We supply a large toy brand with flying toys, and the brand reviews its range with us every year.
For the next range it wants a folding camera quadcopter drone that fits a coat pocket and flies indoors or outside in calm, dry weather.

1. Volume: 200,000 a year.
2. Folded, with the blades stowed, it fits a box of 155 × 120 × 70 mm. It folds and opens by hand, without tools, and stays open in flight.
3. Ready to fly, it weighs no more than 140 g.
4. It hovers for six minutes (0.1 h) on a 3.7 V battery, drawing about 19 W.
5. Full thrust is at least 1.5 times the weight on a full battery, and 1.25 times when the battery has fallen to 3.7 V at rest.
6. The battery comes out by hand, cannot be fitted the wrong way up, and charges outside the aircraft from the brand's 5 V micro-USB B lead.
7. A forward camera sends live video to a phone. The user can tilt it by hand from level to straight down. The aircraft also holds its position over the ground by itself.
8. It senses obstacles on all four sides. The brand may sell it with or without this function, so the user must be able to fit or remove it by hand.
9. If any rotor is blocked, all four stop within 0.5 s.
10. It survives a 1 m fall onto a hard floor with the rotors open, without losing a part.
11. The maker is a toy moulder with hand assembly. Its housings need walls of 1 mm or more, and it can accept a mould with a side slide for one piece only.

## Design

**How much rotor the battery needs**

I start with hover, because six minutes on one 3.7 V cell is the hard part. At the 140 g limit each rotor lifts 0.34 N. The ideal power for that is about 1.3 W through a 113 mm disc and 2.7 W through a 55 mm one, so disc size decides the flight time.

The simplest drive is a small propeller straight on a coreless motor. I estimate 6.2 A in hover at 140 g with 113 mm rotors. With 55 mm propellers and no gear loss the motors' 5.8 A of that becomes 5.8 × 113/55 × 0.9 = 10.7 A. With 0.4 A for the electronics that is 11.1 A, which empties a 0.8 Ah cell in about four minutes. A large rotor straight on the motor fails too: it needs an estimated 2.8 mN·m in hover, and an 8 × 16 mm motor is rated at 1.15.

So I gear the motor down 4:1, nine teeth to 36. The rotor then gets 1.15 × 4 × 0.9 = 4.1 mN·m rated, and 4.7 at the 2 A limit. At 8,000 rpm the motor turns at 32,000, below its unloaded 50,000. The rotor measures 2 × (6 + 50.4) = 112.8 mm, and its tips pass about 11 mm from the hood in plan.

An upright motor with spur gears would make the pod about 21 mm deep, can plus shaft, against 13 mm now. The rear pods would lose their room above the ground, or the whole upper level would have to rise. I lay the motor along the arm instead, where an 11 × 11 mm section holds the 8 mm can, and let its pinion drive a crown gear under it.

**Folding four long arms into a short box**

Each rotor sits 82.6 mm from its fold axis. Folded along the body, front and rear arms overlap in length. On one level they would have to lie side by side, and another 11 mm arm on each side takes the width from 107 to 129 mm, over the 120 allowed.

I therefore use two levels, 23 mm apart. The rear rotor's screw stands 16.8 mm above its arm's split plane, the head's floor hangs 4.8 mm below the front one, and 1.4 mm is left between them. Under the sprung tongues that hold the front arms, the rotor's cap has 1.2 mm. The front pods get 27.5 mm legs and the rear ones 4.5 mm feet. The camera hangs under the nose and clears the ground by almost 10 mm at its lowest, part-way through its tilt.

The cost is a folding order. The front legs sweep through the place of the open rear arms, so the rear arms fold first, and nothing enforces that. Whether the brand accepts this is still to be asked.

Each arm swings 119° on a hollow 5.7 mm post of the lower shell. A separate metal pin would work, but the moulded post also carries the screw that ties the shells together right at the arm. A sprung tongue with a ridge presses the arm onto its stop at both ends of the swing. I estimate at least 35 mN·m to break it loose, against 4.7 mN·m of rotor reaction. A hard knock in the folding direction should fold the arm rather than break it; from the other side, the stop takes it.

**Arms, gears and blades**

A one-piece arm would need a long side core, and I have one slide to spend. Two ABS halves with 1 mm walls open straight up and down, cradle the motor and take four screws. A notch in the root lets the motor go in with leads and plug attached.

The rotor shaft is headed from stainless wire, since 800,000 a year suits heading and the blow forms the thrust collar. Only the journals are ground. They run in two bought bronze bushes, centred 10.6 mm apart. The pinion is PA6 and the crown gear acetal. Rotor wash enters vents above gear and motor and leaves below, which cools them but lets dust and water in.

The blades are PP and hang on moulded pins, so they swing back when they strike something and stow along the arm. Four are of each hand.

**Shells, battery and cameras**

Upper and lower shell meet on a stepped seam that runs over the rear arms and climbs to the front ones. Slots and notches open at the seam, so neither mould needs a slide. Six screws close the body from below. A chassis over the battery carries the flight board and holds down the camera's pins.

The 0.8 Ah pouch cell is 9 × 20 × 52 mm. It lies in an ABS case of 23 × 72.6 × 13 mm, welded shut, with about 0.5 mm free at each end of the cell. The case's tray takes my one slide, for the gap above its moulded latch. Runners under the tray keep the pack out when it is upside down. The pack stops on the shell 0.6 mm before the connector bottoms.

The camera turns on two pins with squeezed rubber rings. A 3 g camera with its centre 8 mm off the axis would need only 0.24 mN·m to hold it; I expect at least 5. A second camera in the belly gives the optical flow for position hold.

Obstacle sensing is a separate unit: four infrared emitters look outward, and one receiver, not in the model yet, sits under a dome. A keyed spigot guides its eight pins into the flight board through the hood. Only the contacts hold it.

**Current and cables**

Four motors at 2 A and 0.4 A for the electronics make 8.4 A, through a 10 A battery connector. The motor plugs are rated at 2 A, exactly the limit, so they have no margin, and braking goes beyond it. A shunt at each motor's switch lets the controller hold that limit, and cut all four motors when one still draws it after 0.1 s at under half duty. A free rotor that starts at 2 A is past half duty in about 0.05 s, so it doesn't trip this. The flight board also carries a brake transistor across each motor and one safety transistor in the motors' common return. The motor switches, shunts and controller aren't in the model yet. The plus side stays on the cell, because the brakes' gates need it. The leads run inside the arm, round the fold sleeve and through an eye or fork of the chassis to their plugs.

**Assembly and service**

Motor, shaft and gears go into the arm bottom, and the top is screwed on. The hub is pressed down to a feeler while an anvil backs the shaft through a hole that the leg then covers. Belly camera, video board, front camera, lens and lamp board go into the lower shell, then chassis, flight board, arms and plugs. The upper shell closes it. Blades change with one screw per rotor, and six screws open the body.

**Check against the brief**

- Volume: not shown yet. The plastic pieces are moulded and the shafts headed, which suits 200,000 a year, but mould cavities, cycle times and assembly hours have to be worked out.
- Folded size: met. Length is 75.3 mm to the nose plus 61.8 mm to the folded front pods, 137 mm. Width over the stowed blades is 107 mm, height 60.6 mm, inside 155 × 120 × 70 mm. Folding needs no tool: 35 mN·m is about 0.4 N at the rotor, to be confirmed by hand.
- Staying open: to be tested, with the estimated margin above.
- Mass: to be weighed. My budget is 108 g, but walls of 1 mm and more may bring it to about 124 g, and I use that figure for lift.
- Hover: to be tested. At 124 g I estimate 5.2 A, so 5.2 × 3.7 = 19 W, and six minutes take 0.52 of the 0.8 Ah.
- Thrust: to be tested. I estimate 1.7 times the weight on a full cell and 1.4 at 3.7 V.
- Battery: removal and keying are met. The hook clears the sill after 1.0 mm of lift, and upside down the 1.3 mm runners meet 0.3 mm of play. The case has an opening for the micro-USB socket, but the socket must still be added to the model; charging is then to be tested.
- Cameras: tilt from 0 to 90° is met; video and position hold are to be tested in flight.
- Obstacle unit: fitting by hand is met, as its pins just push 5.4 mm into their socket; sensing, once the receiver is added, and the unit's hold in a fall are to be tested.
- Blocked rotor: to be tested, once the motor switches, shunts and controller are added. The current is cut after 0.1 s, but a rotor of about 1 × 10⁻⁶ kg·m² at 670 rad/s then has only 2.5 mN·m of air drag to slow it, fading with the square of its speed. At 0.5 s it would still do 670 / (1 + 0.4 × 2.5 / 0.67), about 270 rad/s before friction, so the brake transistors short the motors. I estimate 0.7 mN·m/A and 0.7 Ω for a motor with its leads. Through the gears that gives 4² × 0.0007² / 0.7 = 11 × 10⁻⁶ N·m per rad/s, and a time constant of 1 / 11 = 0.09 s. With an estimated 0.4 mN·m of friction the rotor stops in 0.09 × ln(1 + 670 × 0.011 / 0.4) = 0.27 s, which is 0.37 s after the block, or 0.39 s from full throttle. A delay of 0.2 s would leave almost no margin. Braking from full throttle starts at about 3.4 A, so before release the maker of the 2 A plugs must allow that pulse, or stronger plugs must replace them. A test must also show how far the blades swing on as the hub stops. In flight the stop command comes from the handset, and pulling the battery is the only hard cut. If a motor's transistor fails closed, that would bring a hand between turning rotors, so the safety transistor cuts all four motors, at the cost of 8 × 0.005 = 0.04 V at full throttle. Every stop, from the handset or after a blocked rotor, opens it before the brakes act, or the failed transistor and its motor's brake would short the cell.
- 1 m fall: to be tested. The long front legs and the obstacle unit worry me most. The loads on the legs' glued spigots and the unit's contacts must be worked out first; the unit may need a catch.
- Tooling: met. Shell, arm and case walls are 1 to 1.15 mm, and only the battery tray needs a slide.

design.py (build123d, millimetres) builds the pieces and their assembly, and ends with product, the parts list, where each made piece names the folder of its shop programs. Its other words: bodies: what moves as one, the first standing still; joins: how the copies of a body hold; joints: a tree, each at 0 in the pose drawn; after: joints that move first; holds_by: the pair that keeps a setting, or hand, or load; stops: copies that meet at the end of a range; couples: gears, screws, belts and cables; followers: pushed along until they touch; cables: drawn only; order: each copy with the way it comes from, and how far; show: about six seconds of the product at work; set: formed after fitting; comes_out: pulls right out; limbs: a latch, tab or flap that bends as part of its piece; yearly: how many are made in a year; spec: the ratings, loads, sizes and flows of such a product; drives: what moves each axis; balances: it walks, flies, swims or balances. Part 1 of 3:

FILE: design.py
"""Folding camera quadcopter with geared coreless motors. The nose points to -y, so the pilot's left is +x."""

import functools
import math

from build123d import *


# Mouldings
WALL = 1.05  # shells and small housings
THICK = 1.1  # the belly's tall sides and the hood's scoops
THIN = 1  # arms, chassis, battery case and screw seats
RIB, STOUT_RIB = 1, 1.25
DRAFT = 2
RIB_DRAFT = 0.5
SHUT_DRAFT = 3  # where steel shuts on steel
PRESS, GLUE_GAP = 0.04, 0.1  # interference and play on the diameter
PILOT_DEPTH = 0.7  # a screw boss enters the top of its well so far
SMALL_SCREW, LARGE_SCREW = (1.4, 4), (1.7, 6)  # tapping screws: diameter, length

# Skeleton
ROTOR_X, ROTOR_Y = 92.5, 77
ARM_ANGLE = 30
ARM_LENGTH, ARM_CRANK = 82.5, 4.7  # from the rotor to the fold axis: along the arm, and across it toward the waist
REAR_Z, FRONT_Z = 10.5, 33.5  # the arms' split planes
FOLD = 119
PIVOT = Vector(-ARM_LENGTH, -ARM_CRANK)
PIVOT_X, PIVOT_Y, _ = Vector(ROTOR_X, ROTOR_Y) + PIVOT.rotate(Axis.Z, ARM_ANGLE)

# Arm: x runs out along it, from the rotor's axis
ARM_HALF, ARM_H, ARM_EDGE = 5.5, 5.5, 1.2
ROOT_H, BARREL_R = 3.6, 6.5
FLANK_END, FLARE_START = -75, -71.7
RAMP = ((-58.5, 5, ARM_H), (-51.8, -5, ARM_H), (-62.5, 5, ROOT_H))
RIDGE_FROM, RIDGE_TO, RIDGE_W, RIDGE_H = -52.5, -13, 4.2, 0.3
VENT_X, VENT_PITCH, VENT_Y, VENT_D, VENTS = -19, 3.6, 3.5, 1.4, 4
POD_R, POD_EAVE, POD_TOP, POD_FLAT, POD_EDGE, POD_BOTTOM = 10.6, 6.3, 7.1, 3, 2, 6
POD_BLOCK_X, POD_BLOCK_W, POD_BLOCK_H, POD_BLOCK_L = 11.1, 7, 6.3, 2.6
POD_WINDOW_X, POD_WINDOW = -7.6, (1.8, 4)  # over the pinion
POD_VENTS, POD_VENT_R, POD_VENT_W, POD_VENT_SWEEP = 4, 6.7, 2.6, 22
LUG_X, LUG_Y, LUG_R, LUG_H = -12.2, 7, 1.6, 4.4
ARM_SCREW_X = -44
ROOT_SCREW, ROOT_JOINT = (-74.5, 2.4), -1  # ties the halves into a box where the arm bends most
ARM_TABS_X, POD_TABS, TAB_W, TAB_H = (-34, -66), (0, 100, -100), 1.6, 1
LEAD_EXIT, LEAD_EXIT_W = 175, 4  # heading from the fold axis and width of the notch for the motor leads
LEG_D, LEG_TAPER, LEG_SOLE, SPIGOT_D, SPIGOT_H = 9.4, 4, 1.3, 7, 2.4

# Fold: the arm's sleeve turns on a hollow post, and a screw through the post ties the two shells together
POST_D, POST_PILOT, POST_JOINT = 5.7, 1.3, -1.2  # its top and the screwed joint, from the seam
SLEEVE_D, PIVOT_PLAY, FOLD_END_PLAY = 7.9, 0.2, 0.15
FOLD_HALF = ROOT_H + FOLD_END_PLAY / 2  # from an arm's split plane to floor and seam
DETENT_AT, DETENT_L = 5.5, 1.9  # a ridge along a radius of the fold
DETENT_H, DETENT_CREST, DETENT_RAMP = 0.9, 0.5, 40
DETENT_PRELOAD = 0.4  # the ridge is drawn so far into one flank of its groove: it presses the arm onto its stop and up against the canopy
TONGUE_L, TONGUE_W, TONGUE_T, TONGUE_TIP, TONGUE_SLOT, TONGUE_ROOT = 13.6, 5.4, 1.8, 1.4, 1, 1.4
OPEN_STOPS, STOP_BOSS_D = ((25.5, 44.9), (28.1, -46.6)), 1.8
TONGUE_CRANK = (5.4, 8)  # from the ridge: here the rear tongue climbs to the ridge's level, so that the arm's drag can't draw it into the groove

# Drive
MOTOR_D, MOTOR_L, MOTOR_SHAFT, MOTOR_REACH, MOTOR_NOSE = 8, 16, 1, 5, 3
MOTOR_X = -10.4  # the can's front face
CRADLE_PLAY, MOTOR_END_PLAY = 0.06, 0.3
CRADLES_X = (VENT_X - VENT_PITCH, VENT_X + VENT_PITCH)
MODULE, PINION_TEETH, CROWN_TEETH, PRESSURE_ANGLE, PINION_SHIFT, BACKLASH = 0.4, 9, 36, 20, 0.3, 0.14
RATIO = CROWN_TEETH / PINION_TEETH
PINION_PITCH_R = MODULE * PINION_TEETH / 2
PINION_BASE_R = PINION_PITCH_R * math.cos(math.radians(PRESSURE_ANGLE))
PINION_TIP_R, PINION_ROOT_R, PINION_L, PINION_X = 2.28, 1.4, 3, -8.8
CROWN_IN, CROWN_OUT, CROWN_TIP, CROWN_ROOT, CROWN_BACK = 7.2, 8.3, 1.59, 2.48, 3.5
CROWN_HUB_D, CROWN_SPOKES, SPOKE_W = 4.2, 6, 1.2
BUSH_ID, BUSH_OD, BUSH_L = 2, 4, 2
FLANGED_BUSH_L, BUSH_FLANGE_D, BUSH_FLANGE_T = 3, 5, 0.5
SEAT_FLATS, SEAT_CRUSH = 8, 0.09  # a bush is gripped by flats, which crush without splitting the boss
LOWER_BUSH_Z, UPPER_BUSH_Z = -5.85, 4.25
FLANGE_Z = UPPER_BUSH_Z + FLANGED_BUSH_L - BUSH_FLANGE_T  # the flange lies on top, so a push on the rotor goes into the pod
COLLAR_GAP, HUB_GAP = 0.02, 0.08  # the end play: the hub is pressed down onto a 0.1 feeler while the shaft stands on an anvil
HUB_FOOT = FLANGE_Z + BUSH_FLANGE_T + HUB_GAP
SHAFT_SHOULDER = HUB_FOOT - 0.3
SHAFT_D, SHAFT_FOOT, SHAFT_END_D, SHAFT_TOP, COLLAR_D = 1.96, -5.55, 1.6, 10.4, 3
GEAR_SEAT_D, ANVIL_HOLE = 2.04, 2.4  # the seat stays as headed, and is knurled

# Rotor, on the arm's heights
HUB_L, HUB_W, HUB_Z, HUB_T, HUB_STEM_D, HUB_BOSS_D = 20, 8.2, 11.2, 1.2, 3.8, 5.2
BLADE_PIN_X, BLADE_PIN_D, BLADE_PLAY = 6, 2.4, 0.1
BLADE_ROOT_R, BLADE_ROOT_T, BLADE_L, BLADE_TIP_R, BLADE_SWING = 3, 2, 50.4, 1.9, 111
BLADE_Z = HUB_Z + HUB_T + BLADE_PLAY + BLADE_ROOT_T / 2
CAP_Z, CAP_T = BLADE_Z + BLADE_ROOT_T / 2 + BLADE_PLAY, 1.7
# Blade stations: distance from the pin, leading and trailing edge, blade angle, thickness, camber
BLADE_ROWS = ((4.6, -4.7, 3.4, 0, 1.1, 0), (6.5, -5.7, 5.1, 2, 1.1, 0.05), (9, -6.4, 6.6, 7, 1.1, 0.25), (12, -6.7, 7.5, 14, 1.15, 0.5),
              (16, -6.7, 7.7, 21, 1.15, 0.7), (21, -6.4, 7.2, 21, 1.1, 0.7), (26, -6.1, 6.6, 19, 1.05, 0.65), (31, -5.7, 6, 17, 1, 0.6),
              (36, -5.3, 5.5, 15, 0.95, 0.55), (41, -4.8, 4.9, 13.5, 0.9, 0.5), (46, -4.3, 4.35, 12, 0.85, 0.45), (51, -3.85, 3.85, 11, 0.8, 0.4))
AEROFOIL = ((0, 0, 0), (0.02, 0.8, 0.1), (0.15, 1.3, 0.8), (0.65, 0.8, 1.7), (0.95, 1.2, 0.4), (1, 0, 0))  # control points: shares of chord, thickness and camber
BLADE_EDGE_T, BLADE_TIP_HALF = 0.3, 4.2  # the round nose and the tapered tail end in a land for the mould's parting
PAD_END, PAD_R = 7.6, 1.9  # the thick tongue at the blade's root

# Shells. The seam runs over the rear arms, climbs through the waist and runs over the front arms
REAR_SEAM, FRONT_SEAM = REAR_Z + FOLD_HALF, FRONT_Z + FOLD_HALF
REAR_FLOOR, FRONT_FLOOR = REAR_Z - FOLD_HALF, FRONT_Z - FOLD_HALF  # inside faces
CHIN_T = 1.15  # the floor that carries front arms and camera
BELLY_Z, CHIN_Z, BELLY_EDGE = REAR_FLOOR - WALL, FRONT_FLOOR - CHIN_T, 0.5
TAIL, WAIST_REAR, WAIST_FRONT, BELLY_FRONT = 51.5, 18.5, -10.4, -49.5
DECK_HALF, DECK_TAPER, DECK_CORNER, DECK_Z = 20.1, 0.04, 2, 42  # half width at y = 0, and what it loses a mm toward the tail
DECK_SIDE_FACET = ((17.4, 46.3, 38), (19.6, -9.4, 38), (15.2, -3.5, DECK_Z))
DECK_TAIL_FACETS = (((10, 48.7, 40.3), (-10, 48.7, 40.3), (0, 45.3, DECK_Z)), ((10, 48.7, 40.3), (-10, 48.7, 40.3), (0, 50.7, 37)))
SHOULDER_PLAN = [(19, TAIL), (27, 45.4), (30.4, 40.5), (31.4, 28.8), (DECK_HALF - DECK_TAPER * WAIST_REAR, WAIST_REAR)]
SHOULDER_CORNER_R = 2.5
SHOULDER_TOP_FACET = ((30, 30, 19), (30, 40, 19), (19, 35, 22))
SHOULDER_EDGE_FACET = ((31.4, 28.8, 16.3), (19.4, 18.5, 19.6), (30, 30.4, 19))
HOOD_TIP, HOOD_CORNER, NOSE = (7, 3.5), (30.3, -22.3), -75.3
HOOD_SIDE_ARC, HOOD_NOSE_ARC = (HOOD_CORNER, (29.8, -42), (28.4, -57)), ((23, -66.8), (12, -72.5), (0, NOSE))
HOOD_Z, HOOD_APEX_Y, HOOD_RADIUS = 47.2, -30, 135  # the hood's section is swept along an arc
HOOD_CREASE, HOOD_STEP = (23.5, 44.6), 0.3
HOOD_SECTION = [(16.6, HOOD_Z), HOOD_CREASE, (32, 39.3), (32, 25)]
HOOD_REAR_FACET = ((30.3, -22.3, 40.1), (7, 3.5, 42.3), (23.8, -24.2, 44.3))
SCOOP_Y, SCOOP_Z, SCOOP_R = -21, 44.1, 25
SPINE_PLAN, SPINE_FOOT, SPINE_DRAFT = [(7.3, 9), (7.5, -3.5), (17.6, -21.6), (17.6, -37)], 39, 8
STRIP_PLAN = [(1.5, -35.5), (8.3, -35.5), (10, -46.6), (8.4, -57.8), (1.5, -57.8)]
STRIP_PITCH, STRIP_GROOVE, STRIP_PROUD, STRIP_FLANGE = 1.4, 0.45, 0.2, 1.2
BREATHER, BREATHER_D = (9.7, -59.6), 1
BUTTON_Y, BUTTON_D, BUTTON_TOP, BUTTON_RING_R, BUTTON_PLAY = 0.6, 11.2, 44.4, 3.6, 0.2
BUTTON_COLLAR_Z, BUTTON_FLANGE_D, BUTTON_LIFT = 40.6, 13.2, 0.4  # the collar never rests on the flange, so never presses the switch
BUTTON_BORE, BUTTON_SKIRT_Z = 8.8, 36  # the skirt drops over the switch's corners, and stands the button upright for the canopy
NOSE_SCREW = (22.8, -54.3, 35)  # x, y, height of the joint
BELLY_VENTS, BELLY_VENT, BELLY_VENT_PITCH = ((7, -17.7), (5, 16)), (2.2, 26), 3.35  # count and y under video module and cell
WAIST_TAB_Y, WAIST_TAB_H, SHOULDER_TABS = 6, 2.8, (0.2, 0.6)  # the latter as shares of the wall from the tail to the rear arm's stop
BELLY_FOOT, BELLY_FOOT_D = (12.8, 45.4), 3.8
LENS_HALF, LENS_Z, LENS_LAP = 12, 31.8, 2.5
SOCKET_BRACES = ((28, 26.2), (30.1, 37), (29.6, -23), (29.5, -36))  # where ribs from the posts' sockets meet the wall
HOLD_DOWN_GAP = 0.2  # under the canopy's ribs, so that the seam closes first

# Camera
CAMERA_Y, CAMERA_Z, CAMERA_TILT = -58, 19.5, 90
CAMERA_HALF, CAMERA_R, CAMERA_SPLIT, CAMERA_FRONT, CAMERA_SCREW_X = 10.05, 6, 2.6, 8, 6.8
CAMERA_PIN_D, CAMERA_PIN_END, RING_CORD = 3, 13, 1
CHEEK_X, CHEEK_T, CHEEK_REACH = 10.8, 1.7, 4.5
BAY_FRONT, BAY_REAR, CAMERA_STOP_X = -66.4, -50.4, 6.5
HD_MODULE, FLOW_MODULE = (8, 2.6, 6, 1.5, 4.4), (6, 2.2, 5, 0.6, 3.6)  # base side and height, barrel diameter and height, lens
FLOW_Y = -41.6

# Chassis and boards
CHASSIS_Z, CHASSIS_HALF, CHASSIS_REAR, CHASSIS_NOSE_HALF = FRONT_FLOOR, 12.8, 46, 15
CHASSIS_WINDOW_HALF, CHASSIS_WAIST_HALF = 8.8, 10.6
FENCE_Y, FENCE_L, FENCE_FLARE, LEAD_IN = -15.6, 5, 2.5, 20  # the flare's length and angle
LEAD_EYE, LEAD_EYE_D, LEAD_FORK, LEAD_SLIT = (13.6, 35), 2.2, (16.5, -42, 36), 1  # these keep the rear and the front motor leads clear of the canopy
CHASSIS_WINDOWS = ((24, 43.5), (2.6, 21), (-12, -1.4), (-40, -28), (-61.5, -42.5))
BOARD_POST_X, BOARD_POSTS_Y, BOARD_POST_D = 13.9, (22.5, -26.5), 3.6
BOARD_Z, BOARD_T, BOARD_HALF, BOARD_FRONT, BOARD_REAR = 33.5, 0.8, 16.2, -39, 28
BOARD_TOP = BOARD_Z + BOARD_T
SWITCH_W, SWITCH_BODY_H, SWITCH_H, SWITCH_KNOB_D, SWITCH_TRAVEL = 6, 3.5, 4.3, 3.5, 0.25
BRAKES_X, BRAKES_Y, SAFETY_AT = 11, (12, -14), (-2, -20)  # transistors that brake the motors, and the one that cuts them all
# Side-entry sockets: poles, pitch, width, depth, height
PH2, SH2, SH4 = (2, 2, 5.9, 7.6, 4.8), (2, 1, 4, 4.25, 2.9), (4, 1, 6, 4.25, 2.9)  # JST PH and SH
FRONT_SOCKET_X, REAR_SOCKET_X, LAMP_SOCKET_X, VIDEO_SOCKET_X = 11, 5.5, 4.1, -3.1
PLUG_PROUD = 2
VIDEO_Z, VIDEO_HALF, VIDEO_FRONT, VIDEO_REAR, VIDEO_SCREWS = 10.6, 11, -35.5, 0, ((8.3, -32.5), (-8.3, -3))
LAMP_Y, LAMP_HALF, LAMP_H = -67.4, 12.5, 7

# Battery pack
PACK_HALF, PACK_FRONT, PACK_REAR, PACK_H, PACK_PLAY = 11.5, -19.6, 53, 13, 0.3
PACK_Z = REAR_SEAM
PACK_SEAM = 7.2  # over its underside
CELL_T, CELL_W, CELL_L = 9, 20, 52  # pouch cell 902050, over its protection board
CELL_ROOM = 0.6  # at each end, so that neither wall nor bulkhead presses on the pouch
CELL_Y = PACK_REAR - THIN - CELL_ROOM - CELL_L / 2
BULKHEAD_GAP = 5.6  # half the opening for the cell's leads
WELD_BEAD = (0.5, 0.35)  # energy director: foot and height
CHARGER_HALF, CHARGER_L, CHARGER_PEGS = 10, 16, ((8, -4.6), (-8, -4.6))
CONTACT_X, CONTACT_PITCH, CONTACT_W, CONTACT_H, CONTACT_DEPTH, CONTACT_BLADE = 4.6, 4, 8.4, 4.4, 7, (0.5, 4.4, 2.6)
CONTACT_POST_T, CONTACT_GAP = 4, 0.6  # the pack stops on the shell, so far short of the connector
USB_X, USB_W, USB_H = -5.2, 8.4, 3.3  # micro-USB B
USB_DROP = 0.5  # room under the seam for that socket's flared lip
CHARGE_LAMP = (-4.8, -4.9)
RAIL_X, RAIL_FRONT = 9, 10
RUNNER_X, RUNNER_H, RUNNER_REAR = 10.2, 1.3, 24  # outside the rails: they steer the pack, and keep it out if it is upside down
SILL_Y, SILL_T, SILL_Z = 41, 1.5, 9.5  # its rear face stops the pack, its front face holds the latch
STOP_X, STOP_T, STOP_L, STOP_H = 7.15, 1.3, 6, 3
LATCH_ROOT, LATCH_END, LATCH_HALF, LATCH_DROP, LATCH_T = 21, 52.2, 5, 4.4, (1.6, 1.25)  # thickness at root and end
HOOK_H, HOOK_RAMP, HOOK_PLAY = 1.3, 25, 0.25
PULL_TAB_T, PULL_TAB_H, FINGER_HALF, FINGER_ROOM = 1.5, 2.8, 7.9, 10

# Obstacle unit: from its dome's axis, on its seam
UNIT_Y, UNIT_SEAT, UNIT_BASE_H = -18.8, 47.4, 5.4
UNIT_Z = UNIT_SEAT + UNIT_BASE_H
UNIT_HALF, UNIT_REAR, UNIT_FRONT, UNIT_LEDGE, UNIT_TOP, UNIT_PANEL_HALF = 13.3, 13.3, -17.5, 3.4, 5.2, 10.8
BULGE_PLAN, BULGE_H = [(12.4, 5.4), (14.4, 3.6), (14.4, -3.6), (12.4, -5.4)], 4.2
FIELD_PLAN, FIELD_RIBS, FIELD_PITCH, FIELD_RIB, FIELD_H = [(5.4, 10.8), (8.6, -2), (6.4, -14.7)], 7, 1.25, 0.65, 0.3  # ribs a side
FIELD_BEAD, FIELD_MARGIN = 0.7, 0.3
DOME_R, DOME_TOP, DOME_FLANGE_R = 3.05, 7.8, 3.9
EMITTERS = ((0, 15.9), (90, 15.1), (180, 15.9), (270, 17.6))  # heading, and how far the tip stands out
EMITTER_D, EMITTER_L, EMITTER_BEND = 3, 5.2, 1.3
EMITTER_COLLAR_D, EMITTER_COLLAR_L = 5.3, 1.2  # at the sides and the rear
UNIT_BOARD_Z, UNIT_SCREW = -2.9, (6.2, -2.5)
HEADER_Y, HEADER_PINS, HEADER_PITCH, HEADER_SOCKET_H = -27, 8, 2.54, 8.5
UNIT_SPIGOT, UNIT_SPIGOT_H, UNIT_COLLAR_H, UNIT_PLAY = (24, 5.8), 10.2, 2.9, 0.3  # the spigot is longer than the pins
UNIT_KEY_W, UNIT_KEY_H = 1.5, 1.2  # on its rear side only
UNIT_FOOT, UNIT_FOOT_D, UNIT_FOOT_H = (5, 9.3), 2, 1.4
BAFFLE_D = 9  # keeps the emitters' stray light from the receiver

# Each corner: side, end, hand of its arm (1 turns anticlockwise), and the pose of hub and blades
CORNERS = {"front left": (1, -1, -1, 13, (-9, -104)), "front right": (-1, -1, 1, 105, (-86, 41)),
           "rear left": (1, 1, 1, 160, (-72, -36)), "rear right": (-1, 1, -1, 160, (-103, -100))}

ON_BASE = (Align.CENTER, Align.CENTER, Align.MIN)


def tan(degrees):
    return math.tan(math.radians(degrees))


def both_sides(half):
    """A whole outline from the points on its +x side."""
    return [*half, *[(-x, y) for x, y in reversed(half) if x]]


def outline(points, inset=0):
    with BuildSketch() as sketch:
        Polygon(*points, align=None)
        if inset:
            offset(amount=-inset, kind=Kind.INTERSECTION)
    return sketch.sketch


def oblong(x0, x1, y0, y1, radius=0):
    with BuildSketch() as sketch:
        with Locations(((x0 + x1) / 2, (y0 + y1) / 2)):
            Rectangle(abs(x1 - x0), abs(y1 - y0))
        if radius:
            fillet(sketch.vertices(), radius)
    return sketch.sketch


def drafted(sketch, z0, z1, angle):
    """The sketch, true to size at z0, drawn to z1; its sides lean in by the angle."""
    way = math.copysign(1, z1 - z0)
    with BuildPart() as body:
        extrude(Pos(0, 0, z0) * sketch, abs(z1 - z0), dir=(0, 0, way))
        if angle:
            draft([f for f in body.faces() if abs(f.normal_at().Z) < 0.5], Plane((0, 0, z0), z_dir=(0, 0, way)), angle)
    return body.part


def rib(x0, x1, y0, y1, root, tip, angle=RIB_DRAFT):
    """A drafted block whose sizes hold at its tip."""
    return drafted(oblong(x0, x1, y0, y1), tip, root, -angle)


def pin(x, y, root, tip, d, angle=RIB_DRAFT):
    """A drafted round post or hole whose diameter holds at its tip."""
    with BuildPart() as body:
        with Locations(Plane((x, y, root), z_dir=(0, 0, tip - root))):
            if angle:
                Cone(d / 2 + abs(tip - root) * tan(angle), d / 2, abs(tip - root), align=ON_BASE)
            else:
                Cylinder(d / 2, abs(tip - root), align=ON_BASE)
    return body.part


def along_x(x0, x1, d, y=0, z=0):
    with BuildPart() as body:
        with BuildSketch(Plane.YZ.offset(x0)), Locations((y, z)):
            Circle(d / 2)
        extrude(amount=x1 - x0)
    return body.part


def across(points, half=40):
    """A side profile (y, z), drawn right across the body."""
    with BuildPart() as body:
        extrude(Plane.YZ * outline(points), half, both=True)
    return body.part


def turned(points):
    """A profile (r, z), turned about z."""
    with BuildPart() as body:
        revolve(Plane.XZ * outline(points), Axis.Z)
    return body.part


def slope(points, inset=0, side=1):
    """The plane through three points, facing up, set in by a wall."""
    a, b, c = (Vector(side * x, y, z) for x, y, z in points)
    normal = (b - a).cross(c - a).normalized()
    normal *= math.copysign(1, normal.Z)
    return Plane(a - normal * inset, z_dir=normal)


def pair(shape):
    """The shape and its image on the other side."""
    return [shape, shape.mirror(Plane.YZ)]


def pilot_hole(x, y, mouth, floor, screw):
    return pin(x, y, mouth, floor, 0.8 * screw[0])


def boss_d(screw):
    return screw[0] + 1.8


def well_d(screw):
    return 2 * screw[0] + 0.3


def screw_well(x, y, mouth, joint, screw, pilot=PILOT_DEPTH):
    """A tower that takes a screw from below and the end of the mating boss from above: its body, and its cuts."""
    body = pin(x, y, mouth + 0.5, joint + pilot, boss_d(screw) + 2 * RIB)
    cuts = [pin(x, y, mouth, joint - THIN, well_d(screw)), pin(x, y, joint - THIN, joint, screw[0] + 0.2, 0)]
    if pilot:
        cuts.append(pin(x, y, joint + pilot, joint, boss_d(screw) + 0.1, 5))
    return body, cuts


def tab(inside, floor, top=TAB_H, thick=RIB):
    """A rib on a wall whose inner face is at x = inside; it stands over the seam (z = 0) and locates the other half."""
    with BuildPart() as body:
        add(rib(inside - thick - 0.05, inside + 0.3, -TAB_W / 2, TAB_W / 2, floor, 0))
        add(rib(inside - thick - 0.05, inside - 0.05, -TAB_W / 2, TAB_W / 2, 0, top, 0))
    return body.part


# ---------------------------------------------------------------- body

def deck_half(y):
    return DECK_HALF - DECK_TAPER * y


def hood_sweep(points, inset=0):
    """A cross-section (x, z), drawn at the hood's apex and swept along its arc."""
    axis = Axis((0, HOOD_APEX_Y, HOOD_Z - HOOD_RADIUS), (1, 0, 0))
    with BuildPart() as body:
        revolve((Plane.XZ.offset(-HOOD_APEX_Y) * outline(points, inset)).rotate(axis, -25), axis, 50)
    return body.part


def hood_plan(inset=0, tip=HOOD_TIP):
    with BuildSketch() as plan:
        with BuildLine():
            Polyline((0, tip[1]), tip, HOOD_CORNER)
            ThreePointArc(*HOOD_SIDE_ARC)
            Line(HOOD_SIDE_ARC[-1], HOOD_NOSE_ARC[0])
            ThreePointArc(*HOOD_NOSE_ARC)
            mirror(about=Plane.YZ)
        make_face()
        if inset:
            offset(amount=-inset, kind=Kind.INTERSECTION)
    return plan.sketch


def below_seam():
    return across([(70, REAR_SEAM), (WAIST_REAR, REAR_SEAM), (WAIST_FRONT, FRONT_SEAM), (-95, FRONT_SEAM), (-95, -20), (70, -20)], 60)


def above_seam():
    return across([(70, REAR_SEAM), (WAIST_REAR, REAR_SEAM), (WAIST_FRONT, FRONT_SEAM), (-95, FRONT_SEAM), (-95, 70), (70, 70)], 60)


def shoulder_plan(inset=0):
    with BuildSketch() as plan:
        add(outline(both_sides(SHOULDER_PLAN), inset))
        fillet(plan.vertices().group_by(lambda v: abs(v.X))[-1] + plan.vertices().group_by(lambda v: abs(v.X))[-2], SHOULDER_CORNER_R - inset)
    return plan.sketch


def hood_section(inset=0):
    """Outside, the upper facet ends in a small step along the crease."""
    x, z = HOOD_CREASE
    step = [] if inset else [(x - HOOD_STEP / 3, z + HOOD_STEP)]
    return both_sides([HOOD_SECTION[0], *step, *HOOD_SECTION[1:]])


@functools.cache
def upper_form(inset=0):
    """The skin over the seam: rear deck, rear shoulders, hood and spine."""
    corner_y = TAIL - DECK_CORNER
    deck_plan = [(deck_half(TAIL) - DECK_CORNER, TAIL), (deck_half(corner_y), corner_y), (deck_half(HOOD_APEX_Y), HOOD_APEX_Y)]
    with BuildPart() as deck:
        add(drafted(outline(both_sides(deck_plan), inset), REAR_SEAM, DECK_Z - inset, DRAFT))
        for plane in (slope(DECK_SIDE_FACET, inset), slope(DECK_SIDE_FACET, inset, -1), *[slope(facet, inset) for facet in DECK_TAIL_FACETS]):
            split(bisect_by=plane, keep=Keep.BOTTOM)
    with BuildPart() as shoulders:
        add(drafted(shoulder_plan(inset), REAR_SEAM, REAR_SEAM + 10, DRAFT))
        for side in (1, -1):
            split(bisect_by=slope(SHOULDER_TOP_FACET, inset, side), keep=Keep.BOTTOM)
            split(bisect_by=slope(SHOULDER_EDGE_FACET, inset, side), keep=Keep.BOTTOM)
    crown = hood_sweep(hood_section(inset), inset)
    with BuildPart() as hood:
        add(drafted(hood_plan(inset), FRONT_SEAM, HOOD_Z + 1, DRAFT))
        add(crown, mode=Mode.INTERSECT)
        for side in (1, -1):
            split(bisect_by=slope(HOOD_REAR_FACET, inset, side), keep=Keep.BOTTOM)
        with BuildSketch(Plane.YZ):  # the scoops beside the spine
            with Locations((SCOOP_Y, SCOOP_Z + SCOOP_R)):
                Circle(SCOOP_R + inset * THICK / WALL)
            add(oblong(SCOOP_Y, TAIL, SCOOP_Z - inset * THICK / WALL, SCOOP_Z + SCOOP_R))
        extrude(amount=40, both=True, mode=Mode.SUBTRACT)
    with BuildPart() as spine:
        add(drafted(outline(both_sides(SPINE_PLAN), inset), SPINE_FOOT, HOOD_Z + 1, SPINE_DRAFT))
        add(crown, mode=Mode.INTERSECT)
    with BuildPart() as form:
        for body in (deck, shoulders, hood, spine):
            add(body.part)
    return form.part


def head_form(inset=0):
    """The tray under the hood."""
    (x0, y0), (x1, y1) = HOOD_TIP, HOOD_CORNER
    waist = (x0 + (x1 - x0) * (WAIST_FRONT - y0) / (y1 - y0), WAIST_FRONT)
    return tray(hood_plan(inset, waist), FRONT_SEAM, CHIN_Z + inset * (CHIN_T / WALL - 1), inset)


def tray(plan, seam, bottom, inset):
    with BuildPart() as body:
        add(drafted(plan, seam, bottom + inset, DRAFT))
        if inset < BELLY_EDGE:
            chamfer(body.faces().sort_by(Axis.Z)[0].edges(), BELLY_EDGE - inset)
    return body.part


@functools.cache
def lower_form(inset=0):
    """The skin under the seam: rear tray, belly and head"""
    lean = (FRONT_SEAM - REAR_SEAM) * tan(DRAFT)  # the belly's sides pass through the climbing seam
    rear, front = Vector(deck_half(WAIST_REAR) + lean, WAIST_REAR), Vector(deck_half(WAIST_FRONT) - lean, WAIST_FRONT)
    side = [(rear.X + (front.X - rear.X) * (y - rear.Y) / (front.Y - rear.Y), y) for y in (PIVOT_Y, BELLY_FRONT)]
    with BuildPart() as form:
        add(tray(outline(both_sides(side), inset * THICK / WALL), FRONT_SEAM, BELLY_Z, inset))
        add(tray(shoulder_plan(inset), REAR_SEAM, BELLY_Z, inset))
        add(head_form(inset))
    return form.part


def pivots():
    """x, y, seam and underside of the shell at the four fold axes."""
    return [(side * PIVOT_X, end * PIVOT_Y, *((REAR_SEAM, BELLY_Z) if end > 0 else (FRONT_SEAM, CHIN_Z))) for side, end, *_ in CORNERS.values()]


def shell_screws():
    """x, y, height of the joint and mouth of the well: one screw on each fold axis, then two in the nose."""
    nose = [(side * NOSE_SCREW[0], *NOSE_SCREW[1:], CHIN_Z) for side in (1, -1)]
    return [*[(x, y, seam + POST_JOINT, mouth) for x, y, seam, mouth in pivots()], *nose]


def pack_mouth():
    half = PACK_HALF + PACK_PLAY / 2
    with BuildPart() as mouth:
        add(rib(-half, half, TAIL - 4, TAIL + 2, REAR_SEAM - 1, PACK_Z + PACK_H + PACK_PLAY, SHUT_DRAFT))
        fillet(mouth.edges().filter_by(Axis.Y).group_by(Axis.Z)[-1], 0.8)
    return mouth.part


def finger_notch():
    """In tail and floor: room for a fingertip under the pack's latch."""
    return drafted(oblong(-FINGER_HALF, FINGER_HALF, TAIL - FINGER_ROOM, TAIL + 4, 2), BELLY_Z, REAR_SEAM + 1, -SHUT_DRAFT)


def runner_notch():
    return rib(RAIL_X + RIB / 2, RUNNER_X + RIB / 2 + PACK_PLAY, TAIL - 2, TAIL + 1, PACK_Z + 1, PACK_Z - RUNNER_H - PACK_PLAY, SHUT_DRAFT)


def spigot_plan(grow=0, keyed=True):
    x, y, key = UNIT_SPIGOT[0] / 2 + grow, UNIT_SPIGOT[1] / 2 + grow, UNIT_KEY_W / 2 + grow
    with BuildSketch() as plan:
        add(oblong(-x, x, -y, y, 1.55 + grow))
        if keyed:
            add(oblong(-key, key, 0, y + UNIT_KEY_H))
    return plan.sketch


def make_upper_shell():
    hold_downs = lambda root: pair(rib(CHASSIS_NOSE_HALF - 2, CHASSIS_NOSE_HALF - 2 + STOUT_RIB, CAMERA_Y - 2.5, CAMERA_Y + 2.5, root, CHASSIS_Z + THIN + HOLD_DOWN_GAP))
    with BuildPart() as inside:
        for x, y, seam, _ in pivots():  # a socket takes the post's top, and its foot is the arm's thrust face
            add(pin(x, y, seam + 10, seam, SLEEVE_D + 0.2))
        for x, y in SOCKET_BRACES:
            socket, seam = Vector(PIVOT_X, math.copysign(PIVOT_Y, y)), REAR_SEAM if y > 0 else FRONT_SEAM
            way = Vector(x, y) - socket
            add(pair(Plane(socket, x_dir=way, z_dir=(0, 0, 1)) * rib(0, way.length, -RIB / 2, RIB / 2, seam + 10, seam + 1)))
        add(pin(0, BUTTON_Y, HOOD_Z, BUTTON_COLLAR_Z, BUTTON_D + 2 * (BUTTON_PLAY + THIN)))
        add(Pos(0, HEADER_Y) * drafted(spigot_plan(THIN), UNIT_SEAT - UNIT_COLLAR_H, HOOD_Z, 0))
        add(hold_downs(HOOD_Z))  # these keep the chassis down
        add(rib(-STOUT_RIB / 2, STOUT_RIB / 2, LAMP_Y - 2, LAMP_Y + 1, HOOD_Z, FRONT_SEAM))  # and this the lamp board
    with BuildPart() as room:
        add(upper_form(WALL))
        for body in inside.solids():
            add(body, mode=Mode.SUBTRACT)
    with BuildPart() as shell:
        add(upper_form())
        add(below_seam(), mode=Mode.SUBTRACT)
        add(room.part, mode=Mode.SUBTRACT)
        for x, y, seam, _ in pivots():
            with BuildPart(mode=Mode.PRIVATE) as bore, Locations((x, y, seam)):
                r = (POST_D + PIVOT_PLAY) / 2
                add(turned([(0, 0), (r + 0.3, 0), (r, 0.3), (r, POST_PILOT), (r - 9 * tan(RIB_DRAFT), POST_PILOT + 9), (0, POST_PILOT + 9)]))
            add(bore.part & upper_form(WALL), mode=Mode.SUBTRACT)
        into_wall, under_wall = (upper_form(inset) + below_seam() for inset in (WALL / 2, WALL))
        for x, y, joint, _ in shell_screws():  # the bosses reach below the seam, and are cored up to the wall
            with BuildPart(mode=Mode.PRIVATE) as boss:
                add(pin(x, y, joint + 10, joint, boss_d(LARGE_SCREW)))
                chamfer(boss.edges().group_by(Axis.Z)[0], 0.3)
            add(boss.part & into_wall)
            add(pilot_hole(x, y, joint, joint + 8, LARGE_SCREW) & under_wall, mode=Mode.SUBTRACT)
        add(hold_downs(FRONT_SEAM))
        add(pack_mouth(), mode=Mode.SUBTRACT)
        add(Pos(0, HEADER_Y) * drafted(spigot_plan(1.3), HOOD_Z - 0.6, UNIT_SEAT, 0))  # seat of the obstacle unit
        add(Pos(0, HEADER_Y) * drafted(spigot_plan(), UNIT_SEAT - UNIT_COLLAR_H - 1, UNIT_SEAT, 0), mode=Mode.SUBTRACT)
        add(button_bore(), mode=Mode.SUBTRACT)
        add(pair(drafted(outline(STRIP_PLAN), FRONT_SEAM, HOOD_Z + 1, 0)), mode=Mode.SUBTRACT)
        add(pair(pin(*BREATHER, HOOD_Z, FRONT_SEAM, BREATHER_D, 0)), mode=Mode.SUBTRACT)
    return shell.part


def button_bore():
    """With a lead-in from below."""
    r, mouth = BUTTON_D / 2 + BUTTON_PLAY, BUTTON_COLLAR_Z
    return Pos(0, BUTTON_Y) * turned([(0, mouth), (r + 0.35, mouth), (r, mouth + 0.5), (r - (HOOD_Z - mouth) * tan(RIB_DRAFT), HOOD_Z), (0, HOOD_Z)])


def arm_slot(end):
    """The opening that the arm on the +x side sweeps. Its two ends are the stops of the fold."""
    rotor, axis = Vector(ROTOR_X, ROTOR_Y), Vector(PIVOT_X, PIVOT_Y)
    opened = lambda x, y: rotor + Vector(x, y).rotate(Axis.Z, ARM_ANGLE)
    folded = lambda x, y: axis + (Vector(x, y) - PIVOT).rotate(Axis.Z, ARM_ANGLE - FOLD)
    on_flare = Vector(FLARE_START, -ARM_HALF) * 0.4 + Vector(barrel_tangent((FLARE_START, -ARM_HALF), -1)) * 0.6
    corners = [opened(FLANK_END - 2, ARM_HALF), opened(-66, ARM_HALF), Vector(36, PIVOT_Y), Vector(34, PIVOT_Y - 14), folded(-63, -ARM_HALF),
               folded(FLARE_START, -ARM_HALF), folded(on_flare.X, on_flare.Y), axis]
    z = REAR_Z if end > 0 else FRONT_Z
    floor = z - FOLD_HALF
    return drafted(outline([(p.X, end * p.Y) for p in corners], (z - floor) * tan(SHUT_DRAFT) - 0.02), floor, z + ROOT_H + 1, -SHUT_DRAFT)


def detent_ridge(play=0):
    """It stands on z = 0 and runs out along x from the fold axis."""
    foot = DETENT_CREST / 2 + DETENT_H / tan(DETENT_RAMP)
    return Pos(DETENT_AT, 0) * across(both_sides([(foot, 0), (DETENT_CREST / 2, DETENT_H)]), DETENT_L / 2 + play)


def detent_tongue(end):
    """Box (x0, x1, y0, y1) of the springy tongue under the arm on the +x side: the rear one runs across, the front one along."""
    near = PIVOT_Y + DETENT_AT - DETENT_L / 2 - 0.1
    if end > 0:
        return PIVOT_X - TONGUE_L, PIVOT_X + TONGUE_TIP, near, near + TONGUE_W
    return PIVOT_X - TONGUE_W / 2, PIVOT_X + TONGUE_W / 2, -PIVOT_Y - DETENT_AT - TONGUE_L, -near


def cranked_tongue():
    """The rear tongue: under the arm at its tip, over the floor at its root in the battery's rail."""
    _, tip, y0, y1 = detent_tongue(1)
    low, high = (PIVOT_X - reach for reach in TONGUE_CRANK)
    knee, root = TONGUE_T * math.tan(math.atan2(TONGUE_T, low - high) / 2), RAIL_X
    with BuildPart() as tongue:
        with BuildSketch(Plane.XZ.offset(-y1)), Locations((0, REAR_FLOOR)):
            Polygon((tip, 0), (low, 0), (high, TONGUE_T), (root, TONGUE_T), (root, 0), (high - knee, 0), (low - knee, -TONGUE_T), (tip, -TONGUE_T), align=None)
        extrude(amount=y1 - y0, dir=(0, -1, 0))
    return tongue.part


def cheek_notch():
    half = CAMERA_PIN_D / 2 + 0.08
    with BuildPart() as notch:
        add(rib(CHEEK_X - 0.6, CAMERA_PIN_END + 0.4, CAMERA_Y - half, CAMERA_Y + half, FRONT_FLOOR + 1, CAMERA_Z, SHUT_DRAFT + 0.5))
        add(along_x(CHEEK_X - 0.6, CAMERA_PIN_END + 0.4, 2 * half, CAMERA_Y, CAMERA_Z))
    return notch.part


def lens_notch():
    return rib(-LENS_HALF, LENS_HALF, NOSE - 1, LAMP_Y - 2.6, FRONT_SEAM + 1, LENS_Z, SHUT_DRAFT)


def post_core(x, y, grow=0):
    return pin(x, y, BELLY_Z - grow, BELLY_Z + 15 + grow, 1.9 + 2 * grow)


def foot_core(grow=0):
    return pin(*BELLY_FOOT, REAR_FLOOR, WALL - grow, BELLY_FOOT_D - 2 * WALL + 2 * grow, SHUT_DRAFT)


def make_lower_shell():
    with BuildPart() as shell:
        add(lower_form())
        add(lower_form(WALL), mode=Mode.SUBTRACT)
        add(above_seam(), mode=Mode.SUBTRACT)
        for end, floor, stop in zip((1, -1), (REAR_FLOOR, FRONT_FLOOR), OPEN_STOPS):  # arm folds
            add(pair(pin(*stop, floor, floor + 2 * FOLD_HALF, STOP_BOSS_D)))  # the wall is doubled where the open arm meets it
            add(pair(arm_slot(end)), mode=Mode.SUBTRACT)
            x0, x1, y0, y1 = detent_tongue(end)
            add(pair(rib(x0 - TONGUE_SLOT * (end < 0), x1 + TONGUE_SLOT, y0 - TONGUE_SLOT * (end > 0), y1 + TONGUE_SLOT, floor, floor - CHIN_T, 0)), mode=Mode.SUBTRACT)
            add(pair(cranked_tongue() if end > 0 else rib(x0, x1, y0 - TONGUE_ROOT, y1, floor, floor - TONGUE_T, 0)))
            add(pair(Location((PIVOT_X, end * PIVOT_Y, floor), (0, 0, end * 90)) * detent_ridge()))
        for x, y, seam, mouth in pivots():
            with BuildPart(mode=Mode.PRIVATE) as post:
                add(pin(x, y, mouth + 0.5, seam + POST_PILOT, POST_D))
                chamfer(post.edges().group_by(Axis.Z)[-1], 0.3)
            add(post.part)
            add(pin(x, y, seam + POST_PILOT, seam + POST_JOINT, boss_d(LARGE_SCREW) + 0.3), mode=Mode.SUBTRACT)
            add(screw_well(x, y, mouth, seam + POST_JOINT, LARGE_SCREW, 0)[1], mode=Mode.SUBTRACT)
        for x, y, joint, mouth in shell_screws()[-2:]:
            tower, cuts = screw_well(x, y, mouth, joint, LARGE_SCREW)
            add(tower)
            add(cuts, mode=Mode.SUBTRACT)
        start, way = Vector(SHOULDER_PLAN[0]), Vector(SHOULDER_PLAN[1]) - Vector(SHOULDER_PLAN[0])
        for share in SHOULDER_TABS:  # these locate the canopy's tail, and pass it a share of the stop's load
            on_wall = Plane(start + way * share + Vector(0, 0, REAR_SEAM), x_dir=way.rotate(Axis.Z, 90), z_dir=(0, 0, 1))
            add(pair(on_wall * tab(-WALL - TAB_H * tan(DRAFT), REAR_FLOOR - REAR_SEAM, thick=WALL)))
        seam = REAR_SEAM + (FRONT_SEAM - REAR_SEAM) * (WAIST_REAR - WAIST_TAB_Y - TAB_W / 2) / (WAIST_REAR - WAIST_FRONT)
        wall = deck_half(WAIST_TAB_Y + TAB_W / 2) - WALL - (seam + WAIST_TAB_H - REAR_SEAM) * tan(DRAFT)
        add(pair(Pos(0, WAIST_TAB_Y, seam) * tab(wall, REAR_FLOOR - seam, WAIST_TAB_H, STOUT_RIB + 0.1)))  # these keep the climbing seam flush
        for y in BOARD_POSTS_Y:  # posts for chassis and flight board
            add(pair(pin(BOARD_POST_X, y, REAR_FLOOR, BOARD_Z - THIN, BOARD_POST_D)))
            add(pair(pilot_hole(BOARD_POST_X, y, BOARD_Z - THIN, BOARD_Z - 9, LARGE_SCREW)), mode=Mode.SUBTRACT)
            add(pair(post_core(BOARD_POST_X, y)), mode=Mode.SUBTRACT)
        add([finger_notch(), *pair(runner_notch())], mode=Mode.SUBTRACT)
        add(pair(rib(RAIL_X - RIB / 2, RAIL_X + RIB / 2, RAIL_FRONT, TAIL - 0.7, REAR_FLOOR, PACK_Z)))  # battery rails
        add(rib(-RAIL_X, RAIL_X, SILL_Y - SILL_T, SILL_Y, REAR_FLOOR, PACK_Z - PACK_PLAY))  # and the sill, low in the middle for the latch
        add(rib(-LATCH_HALF - PACK_PLAY, LATCH_HALF + PACK_PLAY, SILL_Y - SILL_T - 1, SILL_Y + 1, PACK_Z, SILL_Z), mode=Mode.SUBTRACT)
        add(pair(pin(*BELLY_FOOT, BELLY_Z, 0, BELLY_FOOT_D, SHUT_DRAFT)))  # it stands on these while the rear arms are folded
        add(pair(foot_core()), mode=Mode.SUBTRACT)
        for x, y in VIDEO_SCREWS:
            add(pin(x, y, REAR_FLOOR, VIDEO_Z, boss_d(SMALL_SCREW)))
            add(pilot_hole(x, y, VIDEO_Z, REAR_FLOOR, SMALL_SCREW), mode=Mode.SUBTRACT)
        with BuildSketch(Plane.XY.offset(BELLY_Z)):
            for count, y in BELLY_VENTS:
                with Locations((0, y)), GridLocations(BELLY_VENT_PITCH, 0, count, 1):
                    SlotOverall(BELLY_VENT[1], BELLY_VENT[0], rotation=90)
        extrude(amount=WALL, mode=Mode.SUBTRACT)
        with BuildSketch(Plane.XY.offset(REAR_FLOOR)), Locations((0, FLOW_Y)):  # pocket of the downward camera
            Rectangle(FLOW_MODULE[0] + 0.2 + 2 * STOUT_RIB, FLOW_MODULE[0] + 0.2 + 2 * STOUT_RIB)
            Rectangle(FLOW_MODULE[0] + 0.2, FLOW_MODULE[0] + 0.2, mode=Mode.SUBTRACT)
        extrude(amount=FLOW_MODULE[1])
        add(pin(0, FLOW_Y, BELLY_Z, REAR_FLOOR, FLOW_MODULE[4] + 0.2, 0), mode=Mode.SUBTRACT)
        # camera bay: an opening in the chin, two notched cheeks, and the ribs that stop the tilt
        add(rib(-CHEEK_X, CHEEK_X, BAY_FRONT, BAY_REAR, CHIN_Z, FRONT_FLOOR, 0), mode=Mode.SUBTRACT)
        with BuildPart(mode=Mode.PRIVATE) as cheek:
            add(drafted(oblong(CHEEK_X, CHEEK_X + CHEEK_T, CAMERA_Y - CHEEK_REACH, BELLY_FRONT + 1.3), CHIN_Z, CAMERA_Z - CHEEK_REACH, RIB_DRAFT))
            fillet(cheek.edges().filter_by(Axis.X).group_by(Axis.Z)[0].sort_by(Axis.Y)[0], CHEEK_REACH - 1)
        add(pair(cheek.part))
        add(pair(cheek_notch()), mode=Mode.SUBTRACT)
        add(pair(rib(CAMERA_STOP_X - STOUT_RIB / 2, CAMERA_STOP_X + STOUT_RIB / 2, CAMERA_Y + CAMERA_R + 0.14, BELLY_FRONT + 1.3, FRONT_FLOOR, CAMERA_Z - CAMERA_FRONT)))
        add(lens_notch(), mode=Mode.SUBTRACT)
        with BuildPart(mode=Mode.PRIVATE) as holder:  # grooved posts for the lamp board
            add(rib(LAMP_HALF - 1.2, LAMP_HALF + 1.2, LAMP_Y - BOARD_T - 1, LAMP_Y + 1, FRONT_FLOOR, FRONT_FLOOR + 2.9, 0))
            add(rib(0, LAMP_HALF + 0.15, LAMP_Y - BOARD_T - 0.1, LAMP_Y + 0.1, FRONT_FLOOR, FRONT_SEAM, 0), mode=Mode.SUBTRACT)
        add(pair(holder.part))
    return shell.part


def make_nose_lens():
    """A clear strip in the chin's front wall, with a lap behind it"""
    with BuildPart() as pane:
        add(head_form())
        add(rib(0.1 - LENS_HALF, LENS_HALF - 0.1, -90, LAMP_Y, FRONT_SEAM, LENS_Z + 0.15, SHUT_DRAFT), mode=Mode.INTERSECT)
    with BuildPart() as lens:
        add(head_form(WALL + 0.05))
        add(rib(-LENS_HALF - LENS_LAP, LENS_HALF + LENS_LAP, -90, LAMP_Y, FRONT_SEAM, LENS_Z - 1.2, 0), mode=Mode.INTERSECT)
        add(pane.part)
        add(drafted(hood_plan(WALL + 0.05 + THIN), FRONT_SEAM, CHIN_Z, DRAFT), mode=Mode.SUBTRACT)
    return lens.part


def make_grille():
    """The two ribbed strips on the hood, on one flange that is glued under it."""
    under, top = HOOD_Z - WALL, HOOD_Z + STRIP_PROUD
    half = max(x for x, _ in STRIP_PLAN) + STRIP_FLANGE
    band = lambda x0, x1, z0, z1: hood_sweep([(x0, z0), (x1, z0), (x1, z1), (x0, z1)])
    with BuildPart() as strip:
        add(drafted(outline(STRIP_PLAN, 0.1), FRONT_SEAM, HOOD_Z + 1, 0))
        add(band(0, half, under - 0.5, top), mode=Mode.INTERSECT)
        for k in range(1, 6):
            x = STRIP_PLAN[0][0] + k * STRIP_PITCH
            add(hood_sweep([(x - 2 * STRIP_GROOVE, top + 0.2), (x, top - 0.2), (x + 2 * STRIP_GROOVE, top + 0.2)]), mode=Mode.SUBTRACT)
    with BuildPart() as hollow:
        add(drafted(outline(STRIP_PLAN, 0.1 + THIN), FRONT_SEAM, HOOD_Z, 0))
        add(band(0, half, under - 2, under - 0.2), mode=Mode.INTERSECT)
    with BuildPart() as grille:
        add(drafted(oblong(-half, half, STRIP_PLAN[-1][1] - STRIP_FLANGE, STRIP_PLAN[0][1] + STRIP_FLANGE, 1), FRONT_SEAM, HOOD_Z, 0))
        add(band(-half - 1, half + 1, under - THIN, under), mode=Mode.INTERSECT)
        add(pair(strip.part))
        add(pair(hollow.part), mode=Mode.SUBTRACT)
    return grille.part

def make_power_button():
    """Its stem stands on the switch at z = 0."""
    foot = BOARD_TOP + SWITCH_H
    top, flange, skirt = BUTTON_TOP - foot, BUTTON_COLLAR_Z - BUTTON_LIFT - foot, BUTTON_SKIRT_Z - foot
    with BuildPart() as button:
        add(pin(0, 0, flange, top, BUTTON_D - 0.1))
        fillet(button.edges().group_by(Axis.Z)[-1], 0.5)
        add(pin(0, 0, flange - RIB, flange, BUTTON_FLANGE_D, 0))
        add(pin(0, 0, flange - RIB, skirt, BUTTON_BORE + 2 * THIN + 0.1))
        add(pin(0, 0, skirt, top - 1.3, BUTTON_BORE), mode=Mode.SUBTRACT)
        chamfer(button.edges().group_by(Axis.Z)[0].sort_by(SortBy.RADIUS)[0], 0.3)
        add(pin(0, 0, top - 1.3, 0, 1.8))
        with Locations((0, 0, top + 0.15)):
            Torus(BUTTON_RING_R, 0.45, mode=Mode.SUBTRACT)
    return button.part


def make_chassis():
    """A ladder over the battery: it carries the flight board, guides the pack and holds the camera's pins down"""
    top, front = CHASSIS_Z + THIN, BAY_FRONT + 0.2
    sleeve_d, contact_front = BOARD_POST_D + 0.2, PACK_FRONT - CONTACT_GAP - CONTACT_POST_T
    fence, knee, flare = PACK_HALF + PACK_PLAY / 2, FENCE_Y + FENCE_L, FENCE_FLARE * tan(LEAD_IN)
    (eye_x, eye_y), (fork_x, fork_y, fork_z) = LEAD_EYE, LEAD_FORK
    eye_r, fork_half = LEAD_EYE_D / 2 + STOUT_RIB, LEAD_SLIT / 2 + THIN
    with BuildPart() as chassis:
        with BuildSketch(Plane.XY.offset(CHASSIS_Z)):
            add(oblong(-CHASSIS_WAIST_HALF, CHASSIS_WAIST_HALF, CAMERA_Y, CHASSIS_REAR, 2))
            for y0, y1 in ((CAMERA_Y, BELLY_FRONT + 5), *[(y - 2.5, y + 2.5) for y in BOARD_POSTS_Y]):
                add(oblong(-CHASSIS_HALF, CHASSIS_HALF, y0, y1, 0.4))
            for half, y0, y1, r in ((fence + THIN + flare + 0.2, FENCE_Y - 0.3, knee + FENCE_FLARE + 0.3, 0.2), (eye_x + eye_r, eye_y - eye_r, eye_y + eye_r, 1.5),
                                    (fork_x + fork_half + 0.2, fork_y - 1.5, fork_y + 1.5, 0.4)):  # ears for fences, eyes and forks
                add(pair(oblong(CHASSIS_WAIST_HALF - 1.5, half, y0, y1, min(r, 1.4))))
            with Locations((eye_x, eye_y), (-eye_x, eye_y)):
                Circle(LEAD_EYE_D / 2, mode=Mode.SUBTRACT)
            add(pair(oblong(eye_x - LEAD_SLIT / 2, eye_x + LEAD_SLIT / 2, eye_y, eye_y + eye_r)), mode=Mode.SUBTRACT)
            add(oblong(-CHASSIS_NOSE_HALF, CHASSIS_NOSE_HALF, front, BAY_REAR, 2))
            for y0, y1 in CHASSIS_WINDOWS:
                half = CHASSIS_WINDOW_HALF if y0 > BELLY_FRONT else CAMERA_STOP_X + 2
                add(oblong(-half, half, y0, y1, 1.5), mode=Mode.SUBTRACT)
            add(oblong(CONTACT_X - CONTACT_W / 2 - 0.2, CONTACT_X + CONTACT_W / 2 + 0.2, contact_front - 0.1, PACK_FRONT + 5.5), mode=Mode.SUBTRACT)
        extrude(amount=THIN)
        for y in BOARD_POSTS_Y:
            add(pair(pin(BOARD_POST_X, y, CHASSIS_Z, BOARD_Z, sleeve_d + 2 * RIB)))
            add(pair(pin(BOARD_POST_X, y, CHASSIS_Z, BOARD_Z - THIN, sleeve_d, DRAFT)), mode=Mode.SUBTRACT)
            add(pair(pin(BOARD_POST_X, y, CHASSIS_Z, BOARD_Z, LARGE_SCREW[0] + 0.3, 0)), mode=Mode.SUBTRACT)
        pack_top = PACK_Z + PACK_H + PACK_PLAY
        add(pair(rib(RAIL_X + 0.2, RAIL_X + 0.2 + THIN, BELLY_FRONT + 3, CHASSIS_REAR - 1, CHASSIS_Z, pack_top)))  # beams over the pack, with ramps at the rear
        add(across([(CHASSIS_REAR - 4, pack_top), (CHASSIS_REAR, pack_top), (CHASSIS_REAR, pack_top + 4 * tan(LEAD_IN))]), mode=Mode.SUBTRACT)
        inner = [(fence, FENCE_Y), (fence, knee), (fence + flare, knee + FENCE_FLARE)]  # fences beside its nose, flared toward the tail
        add(pair(drafted(outline([*[(x + THIN, y) for x, y in inner], *reversed(inner)]), PACK_Z + PACK_SEAM, CHASSIS_Z, -RIB_DRAFT)))
        add(pair(rib(fork_x - fork_half, fork_x + fork_half, fork_y - RIB / 2, fork_y + RIB / 2, top, fork_z + 3)))
        add(pair(rib(fork_x - LEAD_SLIT / 2, fork_x + LEAD_SLIT / 2, fork_y - RIB, fork_y + RIB, fork_z + 3, fork_z)), mode=Mode.SUBTRACT)
        add(drafted(oblong(CONTACT_X - CONTACT_W / 2, RAIL_X + 0.5, contact_front - 1.3, contact_front - 0.1), CHASSIS_Z, PACK_Z + PACK_SEAM, RIB_DRAFT))  # backs the battery contact
        add(pin(0, BUTTON_Y, CHASSIS_Z, BOARD_Z, 2.4))  # backs the board under the switch
        add(rib(-RAIL_X - 0.5, RAIL_X + 0.5, BUTTON_Y - THIN / 2, BUTTON_Y + THIN / 2, CHASSIS_Z, pack_top))  # and takes a hard press to the beams
        half = CAMERA_PIN_D / 2 - 0.05
        add(pair(rib(CHEEK_X + 0.15, CHEEK_X + CHEEK_T - 0.3, CAMERA_Y - half, CAMERA_Y + half, CHASSIS_Z, CAMERA_Z + CAMERA_PIN_D / 2 + 0.05)))  # fingers
        add(pair(rib(CAMERA_STOP_X - RIB / 2, CAMERA_STOP_X + RIB / 2, front + 0.9, front + 3.2, CHASSIS_Z, CAMERA_Z + CAMERA_R - 0.02)))  # stop of the level camera
    return chassis.part


# ---------------------------------------------------------------- arms

def barrel_tangent(point, side):
    """Where a line from the point touches the root's barrel."""
    ray = Vector(point) - PIVOT
    touch = PIVOT + (ray.normalized() * BARREL_R).rotate(Axis.Z, side * math.degrees(math.acos(BARREL_R / ray.length)))
    return touch.X, touch.Y


@functools.cache
def arm_form(upper, inset=0):
    """Half an arm, standing on its split plane: cranked root, beam and pod."""
    flank, flare, ramp_x = (FLANK_END, ARM_HALF), (FLARE_START, -ARM_HALF), RAMP[1][0]
    with BuildSketch() as root_plan:
        with BuildLine():
            Polyline(barrel_tangent(flare, -1), flare, (ramp_x, -ARM_HALF), (ramp_x, ARM_HALF), flank, barrel_tangent(flank, 1))
            ThreePointArc(barrel_tangent(flank, 1), PIVOT - Vector(BARREL_R, 0), barrel_tangent(flare, -1))
        make_face()
        if inset:
            offset(amount=-inset, kind=Kind.INTERSECTION)
    half, high = ARM_HALF - inset, ARM_H - inset
    with BuildPart() as beam:
        with BuildSketch(Plane.YZ.offset(-POD_R / 2)) as section:
            Polygon(*both_sides([(half, 0), (half - high * tan(DRAFT), high)]), align=None)
            fillet(section.vertices().group_by(Axis.Y)[-1], max(ARM_EDGE - inset, 0.3))
        extrude(amount=FLARE_START + 2 + POD_R / 2, dir=(1, 0, 0))
        split(bisect_by=slope(RAMP, inset), keep=Keep.BOTTOM)
    with BuildPart() as pod:
        with BuildSketch(Plane.XZ) as section:
            eave = (POD_EAVE if upper else POD_BOTTOM) - inset
            roof = [(POD_FLAT, POD_TOP - inset), (0, POD_TOP - inset)] if upper else [(0, eave)]
            Polygon((0, 0), (POD_R - inset, 0), (POD_R - inset - eave * tan(DRAFT), eave), *roof, align=None)
            fillet(section.vertices().sort_by(Axis.X)[-2], POD_EDGE - inset)
        revolve(axis=Axis.Z)
    with BuildPart() as form:
        add(drafted(root_plan.sketch, 0, ROOT_H - inset, DRAFT))
        add(beam.part)
        add(pod.part)
    return form.part


def bush_seat(mouth, end):
    """Flats that grip a bush, with a lead-in at the mouth."""
    r, way = (BUSH_OD - SEAT_CRUSH) / 2, math.copysign(1, end - mouth)
    with BuildPart() as seat:
        with BuildSketch(Plane.XY.offset(mouth)):
            RegularPolygon(r, SEAT_FLATS, major_radius=False)
        extrude(amount=end - mouth)
        add(pin(0, 0, mouth, mouth + 0.3 * way, 2 * r - 0.1, 45))
    return seat.part
